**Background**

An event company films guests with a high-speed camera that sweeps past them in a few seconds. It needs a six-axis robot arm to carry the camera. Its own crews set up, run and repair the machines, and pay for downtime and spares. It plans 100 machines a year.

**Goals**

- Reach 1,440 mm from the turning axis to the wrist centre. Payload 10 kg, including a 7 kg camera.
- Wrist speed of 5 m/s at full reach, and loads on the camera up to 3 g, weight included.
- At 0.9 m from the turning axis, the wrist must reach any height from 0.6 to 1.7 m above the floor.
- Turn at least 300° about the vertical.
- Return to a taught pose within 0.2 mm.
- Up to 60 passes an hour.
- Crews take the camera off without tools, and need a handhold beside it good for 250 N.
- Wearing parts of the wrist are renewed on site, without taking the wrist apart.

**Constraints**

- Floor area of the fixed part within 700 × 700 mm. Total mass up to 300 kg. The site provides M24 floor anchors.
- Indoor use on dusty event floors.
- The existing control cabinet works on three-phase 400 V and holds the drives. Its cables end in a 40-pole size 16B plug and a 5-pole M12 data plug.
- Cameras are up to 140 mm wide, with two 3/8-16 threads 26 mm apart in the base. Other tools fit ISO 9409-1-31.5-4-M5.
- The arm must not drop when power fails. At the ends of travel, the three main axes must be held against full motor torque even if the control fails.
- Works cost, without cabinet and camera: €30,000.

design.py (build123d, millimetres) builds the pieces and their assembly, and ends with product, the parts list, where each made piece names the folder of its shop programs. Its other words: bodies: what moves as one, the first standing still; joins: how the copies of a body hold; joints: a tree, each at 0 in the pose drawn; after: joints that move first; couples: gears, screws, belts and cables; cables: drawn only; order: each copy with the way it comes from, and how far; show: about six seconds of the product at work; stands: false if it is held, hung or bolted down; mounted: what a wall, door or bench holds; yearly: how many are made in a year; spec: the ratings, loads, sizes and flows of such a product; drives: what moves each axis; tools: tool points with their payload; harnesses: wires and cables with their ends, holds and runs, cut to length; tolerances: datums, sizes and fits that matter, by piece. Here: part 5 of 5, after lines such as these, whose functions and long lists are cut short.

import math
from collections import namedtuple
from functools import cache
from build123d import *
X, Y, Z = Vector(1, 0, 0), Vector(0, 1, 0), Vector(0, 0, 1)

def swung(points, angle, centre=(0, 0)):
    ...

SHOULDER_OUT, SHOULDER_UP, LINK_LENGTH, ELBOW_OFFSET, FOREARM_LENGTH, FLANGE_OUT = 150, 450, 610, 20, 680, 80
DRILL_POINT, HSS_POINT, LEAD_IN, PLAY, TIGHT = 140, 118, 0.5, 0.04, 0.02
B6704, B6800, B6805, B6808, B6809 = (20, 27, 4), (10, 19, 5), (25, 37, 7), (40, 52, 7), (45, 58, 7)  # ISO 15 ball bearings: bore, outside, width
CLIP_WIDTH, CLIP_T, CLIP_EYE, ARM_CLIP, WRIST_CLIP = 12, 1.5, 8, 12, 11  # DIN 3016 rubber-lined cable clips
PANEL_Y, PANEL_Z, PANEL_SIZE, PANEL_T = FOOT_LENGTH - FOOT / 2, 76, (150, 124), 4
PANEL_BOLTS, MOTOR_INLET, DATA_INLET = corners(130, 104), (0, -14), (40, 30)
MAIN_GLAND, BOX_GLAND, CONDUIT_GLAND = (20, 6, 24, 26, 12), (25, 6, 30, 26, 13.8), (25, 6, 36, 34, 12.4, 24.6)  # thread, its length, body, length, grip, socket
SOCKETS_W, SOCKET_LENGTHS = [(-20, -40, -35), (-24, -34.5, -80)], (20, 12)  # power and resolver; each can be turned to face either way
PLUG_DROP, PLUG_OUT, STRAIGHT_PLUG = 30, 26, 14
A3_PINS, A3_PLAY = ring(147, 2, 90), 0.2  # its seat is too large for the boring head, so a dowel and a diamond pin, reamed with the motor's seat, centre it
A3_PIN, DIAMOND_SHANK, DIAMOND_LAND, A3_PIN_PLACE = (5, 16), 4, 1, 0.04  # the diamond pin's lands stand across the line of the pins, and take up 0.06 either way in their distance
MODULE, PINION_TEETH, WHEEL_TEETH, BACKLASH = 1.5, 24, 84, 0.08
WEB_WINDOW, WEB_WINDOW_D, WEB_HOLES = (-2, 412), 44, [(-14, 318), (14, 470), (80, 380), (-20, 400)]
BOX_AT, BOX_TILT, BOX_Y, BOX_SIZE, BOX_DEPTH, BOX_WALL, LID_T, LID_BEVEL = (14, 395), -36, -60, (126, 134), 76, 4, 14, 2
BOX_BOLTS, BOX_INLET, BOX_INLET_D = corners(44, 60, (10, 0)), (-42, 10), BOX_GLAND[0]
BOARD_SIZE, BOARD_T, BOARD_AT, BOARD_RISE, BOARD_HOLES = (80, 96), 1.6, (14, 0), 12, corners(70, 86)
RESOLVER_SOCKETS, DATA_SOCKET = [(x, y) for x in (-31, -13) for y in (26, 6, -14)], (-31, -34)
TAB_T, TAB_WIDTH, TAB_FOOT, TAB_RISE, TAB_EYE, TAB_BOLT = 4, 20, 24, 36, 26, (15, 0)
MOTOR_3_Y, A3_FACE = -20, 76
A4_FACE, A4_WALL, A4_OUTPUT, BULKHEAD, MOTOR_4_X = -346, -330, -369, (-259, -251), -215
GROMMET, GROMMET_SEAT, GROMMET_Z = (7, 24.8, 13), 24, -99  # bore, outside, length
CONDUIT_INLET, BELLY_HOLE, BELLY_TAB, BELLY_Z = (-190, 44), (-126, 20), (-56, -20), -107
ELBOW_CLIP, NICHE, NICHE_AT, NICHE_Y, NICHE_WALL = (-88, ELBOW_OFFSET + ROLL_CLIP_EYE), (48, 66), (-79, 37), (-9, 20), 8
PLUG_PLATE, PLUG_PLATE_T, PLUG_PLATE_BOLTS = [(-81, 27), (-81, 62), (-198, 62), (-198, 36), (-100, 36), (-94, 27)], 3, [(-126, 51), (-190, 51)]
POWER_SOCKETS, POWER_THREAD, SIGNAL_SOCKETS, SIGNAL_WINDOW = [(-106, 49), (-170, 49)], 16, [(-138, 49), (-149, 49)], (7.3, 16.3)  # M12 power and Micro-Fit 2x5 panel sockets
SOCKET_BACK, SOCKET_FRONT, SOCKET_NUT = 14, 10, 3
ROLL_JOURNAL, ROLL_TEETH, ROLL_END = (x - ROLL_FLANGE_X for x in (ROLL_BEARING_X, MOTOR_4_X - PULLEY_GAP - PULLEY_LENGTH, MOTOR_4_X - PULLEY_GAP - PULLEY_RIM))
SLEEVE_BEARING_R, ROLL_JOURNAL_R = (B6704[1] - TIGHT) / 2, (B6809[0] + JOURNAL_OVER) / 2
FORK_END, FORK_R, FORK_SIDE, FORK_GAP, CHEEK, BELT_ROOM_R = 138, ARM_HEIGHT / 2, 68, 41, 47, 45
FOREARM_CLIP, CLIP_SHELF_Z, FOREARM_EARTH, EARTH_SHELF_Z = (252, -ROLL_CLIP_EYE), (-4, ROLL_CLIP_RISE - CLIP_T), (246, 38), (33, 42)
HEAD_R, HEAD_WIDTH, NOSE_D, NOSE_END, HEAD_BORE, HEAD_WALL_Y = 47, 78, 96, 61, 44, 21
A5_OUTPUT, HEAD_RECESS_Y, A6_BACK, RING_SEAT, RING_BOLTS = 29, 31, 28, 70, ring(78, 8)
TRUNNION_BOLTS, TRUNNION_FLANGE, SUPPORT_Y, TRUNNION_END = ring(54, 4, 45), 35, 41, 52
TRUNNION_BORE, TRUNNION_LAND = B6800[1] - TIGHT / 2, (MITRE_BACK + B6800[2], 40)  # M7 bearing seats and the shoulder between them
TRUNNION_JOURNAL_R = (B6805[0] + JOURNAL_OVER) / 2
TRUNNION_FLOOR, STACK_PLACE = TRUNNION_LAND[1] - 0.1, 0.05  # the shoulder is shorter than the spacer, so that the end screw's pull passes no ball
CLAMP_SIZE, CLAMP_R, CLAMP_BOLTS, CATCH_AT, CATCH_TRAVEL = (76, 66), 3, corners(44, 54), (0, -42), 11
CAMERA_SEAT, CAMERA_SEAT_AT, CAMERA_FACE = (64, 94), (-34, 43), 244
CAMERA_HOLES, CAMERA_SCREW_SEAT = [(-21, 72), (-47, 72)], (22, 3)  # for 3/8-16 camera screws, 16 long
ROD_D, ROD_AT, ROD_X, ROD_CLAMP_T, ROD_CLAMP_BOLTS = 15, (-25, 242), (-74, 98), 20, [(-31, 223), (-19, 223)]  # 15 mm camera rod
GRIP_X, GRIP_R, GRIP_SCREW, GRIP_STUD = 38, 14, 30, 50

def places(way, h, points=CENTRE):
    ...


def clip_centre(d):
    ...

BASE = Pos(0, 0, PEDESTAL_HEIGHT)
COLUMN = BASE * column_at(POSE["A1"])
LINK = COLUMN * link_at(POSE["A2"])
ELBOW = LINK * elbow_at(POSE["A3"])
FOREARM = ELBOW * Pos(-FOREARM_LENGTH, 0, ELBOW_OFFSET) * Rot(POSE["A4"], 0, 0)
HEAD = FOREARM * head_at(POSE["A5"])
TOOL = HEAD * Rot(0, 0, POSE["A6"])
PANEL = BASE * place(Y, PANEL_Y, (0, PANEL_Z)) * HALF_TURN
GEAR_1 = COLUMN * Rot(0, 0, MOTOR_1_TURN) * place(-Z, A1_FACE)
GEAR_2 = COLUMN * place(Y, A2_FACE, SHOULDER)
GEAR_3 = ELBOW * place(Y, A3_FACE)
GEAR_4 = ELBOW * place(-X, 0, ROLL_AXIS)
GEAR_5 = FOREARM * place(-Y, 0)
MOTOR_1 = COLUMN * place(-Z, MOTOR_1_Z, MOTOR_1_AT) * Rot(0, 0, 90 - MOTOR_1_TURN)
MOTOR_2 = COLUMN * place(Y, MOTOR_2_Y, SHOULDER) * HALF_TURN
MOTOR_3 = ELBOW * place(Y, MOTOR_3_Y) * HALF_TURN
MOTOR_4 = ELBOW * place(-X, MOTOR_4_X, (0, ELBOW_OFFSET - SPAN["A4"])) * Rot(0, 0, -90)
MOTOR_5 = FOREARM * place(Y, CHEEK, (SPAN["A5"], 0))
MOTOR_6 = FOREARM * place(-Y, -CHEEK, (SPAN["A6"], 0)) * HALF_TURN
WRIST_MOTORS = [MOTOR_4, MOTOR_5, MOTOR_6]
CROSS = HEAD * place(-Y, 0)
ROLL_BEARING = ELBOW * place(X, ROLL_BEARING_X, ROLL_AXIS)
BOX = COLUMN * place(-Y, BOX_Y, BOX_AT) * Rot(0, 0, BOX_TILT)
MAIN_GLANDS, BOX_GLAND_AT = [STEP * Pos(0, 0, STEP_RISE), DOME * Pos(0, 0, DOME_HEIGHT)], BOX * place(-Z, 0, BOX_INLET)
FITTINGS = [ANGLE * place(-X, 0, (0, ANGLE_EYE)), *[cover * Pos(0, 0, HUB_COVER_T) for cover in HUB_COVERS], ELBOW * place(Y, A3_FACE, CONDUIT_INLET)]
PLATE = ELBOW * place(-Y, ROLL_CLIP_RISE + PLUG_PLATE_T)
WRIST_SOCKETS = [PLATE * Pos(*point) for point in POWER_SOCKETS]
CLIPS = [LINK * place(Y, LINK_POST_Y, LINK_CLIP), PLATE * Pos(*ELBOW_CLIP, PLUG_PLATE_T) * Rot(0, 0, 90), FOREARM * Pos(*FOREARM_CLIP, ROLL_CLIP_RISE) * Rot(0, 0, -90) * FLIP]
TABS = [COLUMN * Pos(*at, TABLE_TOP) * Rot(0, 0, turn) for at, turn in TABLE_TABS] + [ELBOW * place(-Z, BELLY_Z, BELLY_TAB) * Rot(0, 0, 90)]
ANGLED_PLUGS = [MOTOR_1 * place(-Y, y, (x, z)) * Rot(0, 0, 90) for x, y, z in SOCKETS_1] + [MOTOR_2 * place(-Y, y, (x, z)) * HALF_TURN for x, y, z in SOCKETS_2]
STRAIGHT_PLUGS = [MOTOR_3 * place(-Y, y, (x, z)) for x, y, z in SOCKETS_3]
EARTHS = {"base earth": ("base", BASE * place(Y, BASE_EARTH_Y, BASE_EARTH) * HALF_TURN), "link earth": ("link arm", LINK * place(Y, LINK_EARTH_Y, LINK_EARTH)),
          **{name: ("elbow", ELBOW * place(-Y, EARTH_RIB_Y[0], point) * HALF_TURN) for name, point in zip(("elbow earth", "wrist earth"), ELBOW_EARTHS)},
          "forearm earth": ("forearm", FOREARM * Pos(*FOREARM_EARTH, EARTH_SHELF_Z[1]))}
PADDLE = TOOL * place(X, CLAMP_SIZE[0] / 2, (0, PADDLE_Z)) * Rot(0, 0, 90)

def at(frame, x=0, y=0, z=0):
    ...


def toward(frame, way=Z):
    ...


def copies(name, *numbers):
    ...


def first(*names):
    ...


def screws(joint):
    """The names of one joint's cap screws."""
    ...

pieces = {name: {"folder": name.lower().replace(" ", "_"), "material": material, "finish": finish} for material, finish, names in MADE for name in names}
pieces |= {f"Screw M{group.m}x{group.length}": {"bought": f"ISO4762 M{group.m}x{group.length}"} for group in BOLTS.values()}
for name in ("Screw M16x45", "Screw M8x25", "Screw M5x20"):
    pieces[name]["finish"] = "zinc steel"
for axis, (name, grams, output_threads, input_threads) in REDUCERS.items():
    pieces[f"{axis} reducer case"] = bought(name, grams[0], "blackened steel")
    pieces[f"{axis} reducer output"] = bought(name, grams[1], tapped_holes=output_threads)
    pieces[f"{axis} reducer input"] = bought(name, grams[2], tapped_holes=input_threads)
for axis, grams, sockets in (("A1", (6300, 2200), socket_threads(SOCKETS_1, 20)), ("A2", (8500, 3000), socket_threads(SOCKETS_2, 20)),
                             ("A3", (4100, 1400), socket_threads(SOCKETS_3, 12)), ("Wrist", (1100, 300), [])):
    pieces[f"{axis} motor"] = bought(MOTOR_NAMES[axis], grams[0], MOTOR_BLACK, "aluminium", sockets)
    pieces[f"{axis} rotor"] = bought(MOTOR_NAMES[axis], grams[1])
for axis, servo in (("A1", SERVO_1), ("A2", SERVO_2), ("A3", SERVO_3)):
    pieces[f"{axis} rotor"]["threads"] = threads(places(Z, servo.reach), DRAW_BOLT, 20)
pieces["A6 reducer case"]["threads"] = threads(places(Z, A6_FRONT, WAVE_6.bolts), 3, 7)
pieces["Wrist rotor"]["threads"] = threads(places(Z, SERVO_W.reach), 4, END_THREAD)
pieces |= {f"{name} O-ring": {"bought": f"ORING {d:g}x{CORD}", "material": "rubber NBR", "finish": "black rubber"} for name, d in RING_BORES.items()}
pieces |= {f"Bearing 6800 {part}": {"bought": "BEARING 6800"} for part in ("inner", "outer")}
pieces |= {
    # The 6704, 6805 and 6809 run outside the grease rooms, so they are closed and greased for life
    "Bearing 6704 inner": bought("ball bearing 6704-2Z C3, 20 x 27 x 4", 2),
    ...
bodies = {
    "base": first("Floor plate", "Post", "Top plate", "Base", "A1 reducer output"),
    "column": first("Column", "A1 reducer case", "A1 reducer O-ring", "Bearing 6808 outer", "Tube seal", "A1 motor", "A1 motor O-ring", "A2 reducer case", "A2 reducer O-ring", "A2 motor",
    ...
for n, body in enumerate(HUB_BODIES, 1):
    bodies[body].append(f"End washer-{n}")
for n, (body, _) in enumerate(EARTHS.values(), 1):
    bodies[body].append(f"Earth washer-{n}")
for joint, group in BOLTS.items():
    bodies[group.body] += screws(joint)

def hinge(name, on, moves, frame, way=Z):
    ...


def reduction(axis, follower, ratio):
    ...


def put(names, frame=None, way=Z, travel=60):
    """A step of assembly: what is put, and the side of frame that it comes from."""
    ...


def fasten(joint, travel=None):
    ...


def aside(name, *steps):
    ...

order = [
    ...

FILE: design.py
    aside("rig", put("Camera plate-1"), put("Rod clamp-1", TOOL), fasten("rod clamp"), put("Rod-1", TOOL, X, 130), fasten("rod"), put("@grip", TOOL, X, 70), put("Grip screw-1", TOOL),
          put("Side frame-1", TOOL, -Y), fasten("near frame"), put("Far frame-1", TOOL, Y), fasten("far frame"), put(first("Strap", "Stay"), TOOL, -Y), fasten("straps"),
          put("Cheese plate-1", TOOL, Y, 20), fasten("cheese plate"), put(["Thumb screw-1", *copies("Short thumb screw", 1, 2, 3)], TOOL, -Y)),
    {**put("@rig", TOOL, -Y, 110), "aside": {"Catch pin-1": toward(TOOL, -CATCH_TRAVEL * Z)}}, put("Clamp paddle-1", PADDLE, Z, 30),
]

# ---------------------------------------------------------------- wiring
# The drives, brake outputs and the two-channel stop circuit are in the control cabinet; a stop takes the torque off and drops all six brakes.
# Motor inlet, from the cabinet's six servo drives, 3 x 400 V: A1 4.2 A (peak 12), A2 5.5 A (peak 15), A3 2.4 A (peak 7), A4 to A6 0.9 A (peak 3).
# Motor inlet, from the cabinet's six brake outputs, 24 V: A1 to A3 0.7 A, A4 to A6 0.3 A. Five contacts for each motor: U, V, W, brake plus and minus.
# The inlet's leading earth contact bonds its shell and feeds a splice, from which base, link arm, elbow and each motor have a wire; the forearm has one from the elbow.
# The site's bonding conductor goes under the M8 screw on the foot.
# Data inlet, from the cabinet's 24 V supply, fused at 0.5 A on the resolver board, with the RS-485 pair.
# Resolver board, J2 to J7: excitation, sine, cosine and Pt1000 of A1 to A6, each a twisted pair, and the screen, which the board earths to its box.
# Across the axes the wires lie loose, so that each twists by itself; glands and clips are closed with the axis at mid travel.
# A4 twists 330 between its clips, or 560 degrees a metre, so there each resolver has three thin screened pairs, which bear 608.
# Every plug that carries phases is a sealed round one for 630 V; on A4 to A6 they are M12, M-coded.
PHASES = [("AWG16", 4.2, 0.7), ("AWG16", 5.5, 0.7), ("AWG20", 2.4, 0.7), *[("AWG22", 0.9, 0.3)] * 3]  # wire, amps of a phase, amps of the brake
RESOLVER_CABLES = [(0.08, 4.6)] * 3 + [(0.05, 4.3)] * 3  # mm2 of a core, diameter
DATA_NETS = ["+24V", "DATA_A", "GND", "DATA_B", "SCREEN"]
PAIR_COLOURS = ["white", "brown", "green", "yellow", "grey", "pink", "blue", "red"]
WRIST_AXES = (5, 6)


def resolver_nets(n):
    return ["EXC_P", "EXC_N", f"SIN{n}_P", f"SIN{n}_N", f"COS{n}_P", f"COS{n}_N", f"TEMP{n}", "GND", "SCREEN"]


def screened(size, d, start, end, nets, colours, amps):
    """The last net is the screen's drain wire."""
    return {"kind": f"{len(colours)}x{size} screened PTFE 600 V robot cable, twisted pairs", "d": d, "from": start, "to": end,
            "cores": [[net, str(pin), str(pin), colour, amps] for pin, (net, colour) in enumerate(zip(nets, [*colours, "black"]), 1)]}


def wire(net, start, end, gauge, colour="green-yellow", amps=0):
    return [net, start, end, f"{gauge} PTFE 600 V flex {colour}", amps]


wires, wrist_wires, wrist_cables = [], [wire("PE", "wrist earth.1", "forearm earth.1", "AWG16")], []
cables = [screened(0.08, 3.8, "data", "bus", DATA_NETS, ["brown", "white", "blue", "grey"], 0.2)]
for n, (size, amps, brake) in enumerate(PHASES, 1):
    thin = "AWG24" if n < 4 else size
    cores = [(f"{phase}{n}", size, "black", amps) for phase in "UVW"] + [(f"BRAKE_P{n}", thin, "red", brake), (f"BRAKE_N{n}", thin, "blue", brake), ("PE", size)]
    for pin, (net, *kind) in enumerate(cores, 1):
        source = "earth splice.1" if net == "PE" else f"power.{5 * (n - 1) + pin}"
        if n < 5:
            wires.append(wire(net, source, f"motor{n}.{pin}", *kind))
        else:
            wires.append(wire(net, source, f"wrist power{n}.{pin}", *kind))
            wrist_wires.append(wire(net, f"wrist power{n}.{pin}", f"motor{n}.{pin}", *kind))
    cables.append(screened(*RESOLVER_CABLES[n - 1], f"channel{n}", f"resolver{n}" if n < 5 else f"wrist resolver{n}", resolver_nets(n), PAIR_COLOURS, 0.03))
for n in WRIST_AXES:
    nets, start, end = resolver_nets(n), f"wrist resolver{n}", f"resolver{n}"
    cables[n]["cores"].append(["SCREEN", "9", "10", "black", 0])  # at the elbow the screen has two contacts, for the three drain wires beyond
    for pair in range(3):
        cores = [[nets[k], str(k + 1), str(k + 1), PAIR_COLOURS[k], 0.03] for k in (2 * pair, 2 * pair + 1)] + [["SCREEN", str(9 + pair // 2), str(9 + pair), "black", 0]]
        wrist_cables.append({"kind": "2x0.05 screened PTFE 600 V robot cable, twisted pair", "d": 3.3, "from": start, "to": end, "cores": cores})
    wrist_wires += [wire(nets[k], f"{start}.{k + 1}", f"{end}.{k + 1}", "AWG28", PAIR_COLOURS[k], 0.001) for k in (6, 7)]
wires += [wire("PE", "power.PE", "earth splice.1", "AWG14"), wire("PE", "earth splice.1", "base earth.1", "AWG14"),
          wire("PE", "earth splice.1", "link earth.1", "AWG16"), wire("PE", "earth splice.1", "elbow earth.1", "AWG16")]


def earth_ends(*names):
    return {name: {"on": screws(name)[0], "by": "ring M4", "at": at(spot), "out": toward(spot, -Y), "row": toward(spot), "after": screws(name)[0]}
            for name in names for spot in [EARTHS[name][1]]}


def signal_pairs(way, other):
    """One side of the two resolver plugs that snap into the plug plate."""
    return {name: {"on": "Plug plate-1", "by": "Micro-Fit 2x5", "at": at(PLATE, *point, PLUG_PLATE_T / 2), "out": toward(PLATE, way), "row": toward(PLATE, Y),
                   "keyed": f"numbered sleeve A{n}", "mates": f"{other}.{name}"} for n, point in zip(WRIST_AXES, SIGNAL_SOCKETS) for name in [f"wrist resolver{n}"]}


ends = {
    "power": {"on": "Connector panel-1", "drawn": "Motor inlet-1", "by": "heavy-duty 40", "amps": 16, "at": at(PANEL, *MOTOR_INLET, PANEL_T - 12), "out": toward(PANEL, -Z), "fitted_in_place": True},
    "data": {"on": "Connector panel-1", "drawn": "Data inlet-1", "by": "M12 5", "at": at(PANEL, *DATA_INLET, PANEL_T - 10), "out": toward(PANEL, -Z), "fitted_in_place": True},
    "earth splice": {"by": "splice", "at": at(BASE, 44, 104, 50), "along": toward(BASE)},
    **earth_ends("base earth", "link earth", "elbow earth"),
    "bus": {"board": "Resolver board-1", "ref": "J1"},
    **{f"channel{n}": {"board": "Resolver board-1", "ref": f"J{n + 1}", "keyed": f"numbered sleeve A{n}"} for n in range(1, 7)},
    **signal_pairs(-Z, "Wrist"),
}
wrist_ends = {**earth_ends("wrist earth", "forearm earth"), **signal_pairs(Z, "Arm")}
for n, copy, socket in zip(WRIST_AXES, copies("Wrist socket", 1, 2), WRIST_SOCKETS):
    name, pair = f"wrist power{n}", {"by": "M12 power 6", "keyed": f"numbered sleeve A{n}"}
    ends[name] = {**pair, "on": "Plug plate-1", "drawn": copy, "at": at(socket, z=-SOCKET_BACK), "out": toward(socket, -Z), "mates": f"Wrist.{name}"}
    wrist_ends[name] = {**pair, "on": copy, "at": at(socket, z=SOCKET_FRONT), "out": toward(socket), "mates": f"Arm.{name}"}
for k, (kind, pins) in enumerate((("motor", 6), ("resolver", 9))):
    for n in (1, 2):
        plug = ANGLED_PLUGS[2 * n - 2 + k]
        ends[f"{kind}{n}"] = {"on": f"A{n} motor-1", "drawn": f"Angled plug-{2 * n - 1 + k}", "by": f"M23 {pins}", "at": at(plug, PLUG_OUT, 0, PLUG_DROP), "out": toward(plug, X)}
    plug = STRAIGHT_PLUGS[k]
    ends[f"{kind}3"] = {"on": "A3 motor-1", "drawn": f"Straight plug-{k + 1}", "by": f"M17 {pins}", "at": at(plug, z=STRAIGHT_PLUG), "out": toward(plug)}
    for n, (motor, way) in enumerate(zip(WRIST_MOTORS, (X, X, -X)), 4):
        mouth = motor * Pos(*SOCKETS_W[k]) * Pos(way * SOCKET_LENGTHS[k] / 2)
        socket = {"on": f"Wrist motor-{n - 3}", "by": ("M12 power 6", "JST GH 11")[k], "at": at(mouth), "out": toward(motor, way), "row": toward(motor), "keyed": f"numbered sleeve A{n}"}
        if n == 4:
            ends[f"{kind}{n}"] = socket
        else:
            wrist_ends[f"{kind}{n}"] = {**socket, "fitted_in_place": kind == "motor"}


def gland(copy, frame, size):
    return {"by": copy, "at": at(frame, z=size[3] - 4), "along": toward(frame)}


def clip(copy, frame, d):
    x, z = clip_centre(d)
    return {"by": copy, "at": at(frame, x, 0, z), "along": toward(frame, Y), "after": copy}


def breakout(frame, point, way):
    return {"at": at(frame, *point), "along": toward(frame, way.normalized())}


def box_loop(end, socket):
    """An arch from the box's inlet over to a socket of the board."""
    u, v = swung([socket], 180, BOARD_AT)[0]
    span = math.dist((u, v), BOX_INLET)
    return ["in box", round(1.2 * span + 52), at(BOX, (u + BOX_INLET[0]) / 2, (v + BOX_INLET[1]) / 2, BOX_DEPTH - 6), end]


holds = {
    "below A1": gland("Main gland-1", MAIN_GLANDS[0], MAIN_GLAND), "above A1": gland("Main gland-2", MAIN_GLANDS[1], MAIN_GLAND),
    "into box": gland("Box gland-1", BOX_GLAND_AT, BOX_GLAND),
    **{name: {**gland(copy, frame, CONDUIT_GLAND), "after": copy}
       for name, copy, frame in zip(("before A2", "after A2", "before A3", "after A3"), copies("Conduit gland", 1, 2, 3, 4), FITTINGS)},
    **{f"tab{n}": {"tie": f"Cable tab-{n}", "at": at(frame, -4.8, 0, TAB_RISE - 3), "along": toward(frame, Y)} for n, frame in enumerate(TABS, 1)},
    "in link": clip("Arm clip-1", CLIPS[0], ARM_CLIP),
    "out of elbow": {"by": "Grommet-1", "at": at(ELBOW, *BELLY_HOLE, GROMMET_Z + GROMMET[2] / 2), "along": toward(ELBOW), "after": "Grommet-1"},
    "in base": breakout(BASE, (0, 50, 16), Y), "in column": breakout(COLUMN, (0, 0, 386), Z), "in box": breakout(BOX, (*BOX_INLET, 26), Z),
    "in elbow": breakout(ELBOW, (CONDUIT_INLET[0], 70, CONDUIT_INLET[1]), -Y), "at hatch": breakout(ELBOW, (-200, -18, 52), X - 2 * Y),
}
runs = [
    {"via": ["power", 140, "in base"], "cover": "braid"},
    ["data", 175, "in base"],
    ["in base", 90, "earth splice", 100, "base earth"],
    {"via": ["in base", 73, "below A1"], "cover": "braid"},
    ["below A1", 324, "above A1"],
    {"via": ["above A1", 23, "in column"], "cover": "sleeve"},
    {"via": ["in column", 64, "into box", 48, "in box"], "cover": "sleeve"},
    box_loop("bus", DATA_SOCKET), *[box_loop(f"channel{n}", socket) for n, socket in enumerate(RESOLVER_SOCKETS, 1)],
    {"via": ["in column", 220, at(COLUMN, 10, -12, 418), at(COLUMN, 42, -33, 408), at(COLUMN, 66, -37, 356), at(COLUMN, 96, -37, 330), "tab1"], "cover": "sleeve"},
    {"via": ["tab1", 265, at(COLUMN, 172, -8, 332), at(COLUMN, 166, 60, 352), "motor1"], "cover": "conduit 8"},
    ["tab1", 250, at(COLUMN, 178, -12, 334), at(COLUMN, 176, 44, 354), "resolver1"],
    {"via": ["in column", 195, at(COLUMN, -14, 0, 414), at(COLUMN, -47, *WEB_WINDOW), at(COLUMN, -76, -4, 362), "tab2"], "cover": "sleeve"},
    {"via": ["tab2", 70, "motor2"], "cover": "sleeve"},
    ["tab2", 135, "resolver2"],
    {"via": ["in column", 240, at(COLUMN, -10, 36, 420), at(COLUMN, -12, 78, 372), at(FITTINGS[0], z=-20), "before A2"], "cover": "sleeve"},
    {"via": ["before A2", 440, at(COLUMN, -75, 350, 385), "after A2"], "cover": "conduit 18"},
    {"via": ["after A2", 404, at(LINK, 0, 184, 30), at(LINK, 0, 180, 90), "in link", 316, at(LINK, 0, 150, 520), at(LINK, 0, 160, 580), "before A3"], "cover": "braid"},
    ["in link", 110, at(LINK, -14, 165, 385), "link earth"],
    {"via": ["before A3", 560, at(ELBOW, -105, 350, 5), "after A3"], "cover": "conduit 18"},
    {"via": ["after A3", 36, "in elbow", 96, at(ELBOW, -207, 14, 50), "at hatch"], "cover": "braid"},
    {"via": ["in elbow", 180, at(ELBOW, -176, 40, 16), at(ELBOW, -146, 42, -36), "out of elbow", 110, "tab3"], "cover": "sleeve"},
    {"via": ["tab3", 159, "motor3"], "cover": "sleeve"},
    ["tab3", 230, "resolver3"],
    ["at hatch", 140, at(ELBOW, -134, -56, 14), "elbow earth"],
    {"via": ["at hatch", 65, "motor4"], "cover": "braid"},
    ["at hatch", 150, at(ELBOW, -150, -50, 24), "resolver4"],
    *[{"via": ["in elbow", length, f"wrist power{n}"], "cover": "braid"} for n, length in zip(WRIST_AXES, (140, 100))],
    ["in elbow", 80, "wrist resolver5"],
    ["in elbow", 73, "wrist resolver6"],
]
wrist_holds = {"before A4": clip("Wrist clip-1", CLIPS[1], WRIST_CLIP), "after A4": clip("Wrist clip-2", CLIPS[2], WRIST_CLIP), "at plate": breakout(ELBOW, (-82, -3, 64), -6 * X - Y)}
wrist_runs = [
    *[{"via": [f"wrist power{n}", length, at(ELBOW, x + 14, -56, 62), "at plate"], "cover": "braid"} for n, length, (x, _) in zip(WRIST_AXES, (90, 135), POWER_SOCKETS)],
    *[[f"wrist resolver{n}", length, at(ELBOW, -118, -28, 66), "at plate"] for n, length in zip(WRIST_AXES, (85, 100))],
    {"via": ["at plate", 70, at(ELBOW, -62, 0, 42), "before A4"], "cover": "braid"},
    ["wrist earth", 120, at(ELBOW, -90, -36, 40), "at plate"],
    {"via": ["before A4", FOREARM_LENGTH - FOREARM_CLIP[0] + ELBOW_CLIP[0] + 1, "after A4"], "cover": "braid"},
    {"via": ["after A4", 70, "motor5"], "cover": "braid"},
    ["after A4", 105, at(FOREARM, 214, -22, 34), "resolver5"],
    {"via": ["after A4", 85, at(FOREARM, 224, -6, 36), "motor6"], "cover": "braid"},
    ["after A4", 125, at(FOREARM, 214, 28, 34), "resolver6"],
    ["after A4", 70, at(FOREARM, 232, 10, 20), "forearm earth"],
]

READY = {"A1": 0, "A2": 0, "A3": -30, "A4": 0, "A5": -30, "A6": 0}

product = {
    "name": "Six-axis camera robot arm",
    "yearly": 100,
    "pieces": pieces,
    "bodies": bodies,
    "joins": [
        # MIG fillet welds
        ["Post-1", "Floor plate-1", "weld"], ["Top plate-1", "Post-1", "weld"],
        *[[gusset, other, "weld"] for gusset in copies("Gusset", 1, 2, 3, 4) for other in first("Floor plate", "Post", "Top plate")],
        # Dowels (m6), the bought centre gear's journal (k5) and the rubber rims of seals are oversize, and are drawn at their nominal size
        *[[dowel, "Top plate-1", "press"] for dowel in copies("Foot dowel", 1, 2)],
        ["Flange dowel-1", "Tool flange-1", "press"], ["Tube seal-1", "Column-1", "press"], ["Flange seal-1", "Nose cap-1", "press"],
        ["Bearing 6808 inner-1", "A1 reducer input-1", "press"], ["Bearing 6809 inner-1", "Roll shaft-1", "press"], ["Bearing 6805 inner-1", "Trunnion-1", "press"],
        *[[dowel, "Dovetail clamp-1", "press"] for dowel in copies("Jaw dowel", 1, 2)],
        *[[dowel, "Elbow housing-1", "press"] for dowel in first("Reducer dowel", "Diamond pin")],
        *[[ring_, "Trunnion-1", "press"] for ring_ in copies("Bearing 6800 outer", 1, 2)],
        ["Cross shaft seal-1", "Trunnion-1", "press"], ["Grommet-1", "Elbow housing-1", "press"], ["Stop buffer-1", "Stop pin-1", "press"],
        ["Cable sleeve-1", "Forearm tube-1", "press"], ["Bearing 6704 outer-1", "Roll shaft-1", "press"], ["Snap ring-1", "Roll shaft-1", "snap"],
    ],
    # The ranges are the controller's, which also keeps the camera clear of the robot. A1, A2, A3 and A5 meet their buffers just beyond
    "joints": [
        hinge("A1", "base", "column", GEAR_1),
        hinge("A2", "column", "link arm", GEAR_2, -Z),
        hinge("A3", "link arm", "elbow", GEAR_3, -Z),
        hinge("A4", "elbow", "forearm", GEAR_4 * Pos(0, 0, -A4_FACE), -Z),
        hinge("A5", "forearm", "head", GEAR_5),
        hinge("A6", "head", "tool", HEAD * Pos(0, 0, NOSE_END)),
        hinge("A1 input", "column", "A1 input", GEAR_1),
        hinge("A1 rotor", "column", "A1 rotor", MOTOR_1),
        hinge("A2 rotor", "column", "A2 rotor", MOTOR_2, -Z),
        hinge("A3 rotor", "elbow", "A3 rotor", MOTOR_3, -Z),
        hinge("A4 input", "elbow", "A4 input", ROLL_BEARING),
        hinge("A4 rotor", "elbow", "A4 rotor", MOTOR_4, -Z),
        hinge("A5 input", "forearm", "A5 input", GEAR_5 * Pos(0, 0, -CHEEK)),
        hinge("A5 rotor", "forearm", "A5 rotor", MOTOR_5, -Z),
        hinge("A6 input", "head", "A6 input", HEAD * Pos(0, 0, A6_BACK)),
        hinge("cross shaft", "head", "cross shaft", CROSS * Pos(0, 0, SUPPORT_Y)),
        hinge("A6 rotor", "forearm", "A6 rotor", MOTOR_6),
    ],
    "couples": [
        reduction("A1", "A1 input", 32.54),
        {"follows": "A1 rotor", "drive": "A1 input", "ratio": -WHEEL_TEETH / PINION_TEETH, "between": first("Pinion", "Wheel")},
        reduction("A2", "A2 rotor", 121),
        reduction("A3", "A3 rotor", -105),
        reduction("A4", "A4 input", -80),
        {"follows": "A4 rotor", "drive": "A4 input", "between": first("Pulley", "Roll shaft"), "belt": "A4 belt-1"},
        reduction("A5", "A5 input", -100),
        {"follows": "A5 rotor", "drive": "A5 input", "between": copies("Pulley", 2, 4), "belt": "A5 belt-1"},
        reduction("A6", "A6 input", -50),
        {"follows": "cross shaft", "drive": "A6 input", "ratio": -1, "between": copies("Mitre gear", 1, 2)},
        # The A6 motor also turns one to one with A5, which the controller adds
        {"follows": "A6 rotor", "drive": "cross shaft", "between": copies("Pulley", 3, 5), "belt": "A6 belt-1"},
    ],
    # The lesser of the reducer's rating and motor x ratio x efficiency (0.8 cycloidal, 0.7 strain wave); at full speed the motors turn 4100 to 5200 rpm
    "drives": [
        {"joint": "A1", "by": first("A1 motor", "A1 rotor"), "rated": 490, "peak": 1100, "speed": 220, "brake": True},
        {"joint": "A2", "by": first("A2 motor", "A2 rotor"), "rated": 740, "peak": 1400, "speed": 210, "brake": True},
        {"joint": "A3", "by": first("A3 motor", "A3 rotor"), "rated": 265, "peak": 550, "speed": 270, "brake": True},
        {"joint": "A4", "by": ["Wrist motor-1", "Wrist rotor-1"], "rated": 50, "peak": 137, "speed": 380, "brake": True},
        {"joint": "A5", "by": ["Wrist motor-2", "Wrist rotor-2"], "rated": 47, "peak": 110, "speed": 310, "brake": True},
        {"joint": "A6", "by": ["Wrist motor-3", "Wrist rotor-3"], "rated": 17, "peak": 39, "speed": 490, "brake": True, "with": "A5"},
    ],
    # The payload is the 3 kg bracket with 7 kg of camera and lens, centred 65 over the seat; it stands at their common centre of mass
    "tools": [{"on": "Camera plate-1", "at": at(TOOL, -30, 50, 275), "payload_kg": 10}],
    # The arm's cable set is made up on the bench and drawn in from the column, plugs first; its glands, grommet, clip and earth screws follow.
    # Only the contacts of the two inlets are clicked in afterwards, at the open panel
    "harnesses": [{"name": "Arm", "after": "Straight plug-2", "ends": ends, "holds": holds, "runs": runs, "wires": wires, "cables": cables},
                  {"name": "Wrist", "after": "Pulley-5", "ends": wrist_ends, "holds": wrist_holds, "runs": wrist_runs, "wires": wrist_wires, "cables": wrist_cables}],
    "order": order,
    # Both pin holes of the A3 reducer are reamed in one clamping
    "tolerances": {"Elbow housing": {"features": [{"at": at(spot), "size": "H7", "position": A3_PIN_PLACE} for spot in places(Y, A3_FACE - 4, A3_PINS)]},
                   "Roll shaft": {"features": [{"at": [ROLL_JOURNAL_R, 0, ROLL_JOURNAL + B6809[2] / 2], "size": "js6"}]},
                   "Trunnion": {"features": [{"at": [TRUNNION_JOURNAL_R, 0, SUPPORT_Y + B6805[2] / 2], "size": "js6"},
                                             *[{"at": [B6800[1] / 2 - LEAD_IN, 0, h], "place": STACK_PLACE} for h in (TRUNNION_LAND[0], TRUNNION_FLOOR)]]},
                   "Bearing spacer": {"features": [{"at": [B6800[0] / 2 + LEAD_IN, 0, TRUNNION_LAND[1]], "place": STACK_PLACE}]}},
    "show": [
        {"move": READY, "seconds": 0.8},
        {"move": {"A1": 40, "A2": 45, "A3": -40, "A4": 4, "A5": -110, "A6": 0}, "seconds": 1.4},
        {"move": {"A1": -45, "A2": 85, "A3": -65, "A4": 35, "A5": -140, "A6": -60}, "seconds": 1.4},
        {"move": {"A1": -140, "A2": 55, "A3": -105, "A4": -40, "A5": -60, "A6": 70}, "seconds": 1.6},
        {"move": READY, "seconds": 1.6},
    ],
    # Eight M24 anchors, which belong to the site, hold the floor plate; without them it tips at speed
    "stands": False,
    "mounted": ["Floor plate-1"],
    # 155 kg for the arm; 101 kg for pedestal and camera bracket is an estimate. The loads are the camera at 3 g, and a hand on the grip
    "spec": {"grams": 256000, "volts": 400,
             "loads": [{"on": "Camera plate-1", "newtons": 210, "way": [0, 0, -1], "at": at(TOOL, *CAMERA_HOLES[1], CAMERA_FACE)},
                       {"on": "Grip-1", "newtons": 250, "way": toward(TOOL), "at": at(TOOL, GRIP_X + GRIP_SCREW, *ROD_AT)}]},
}
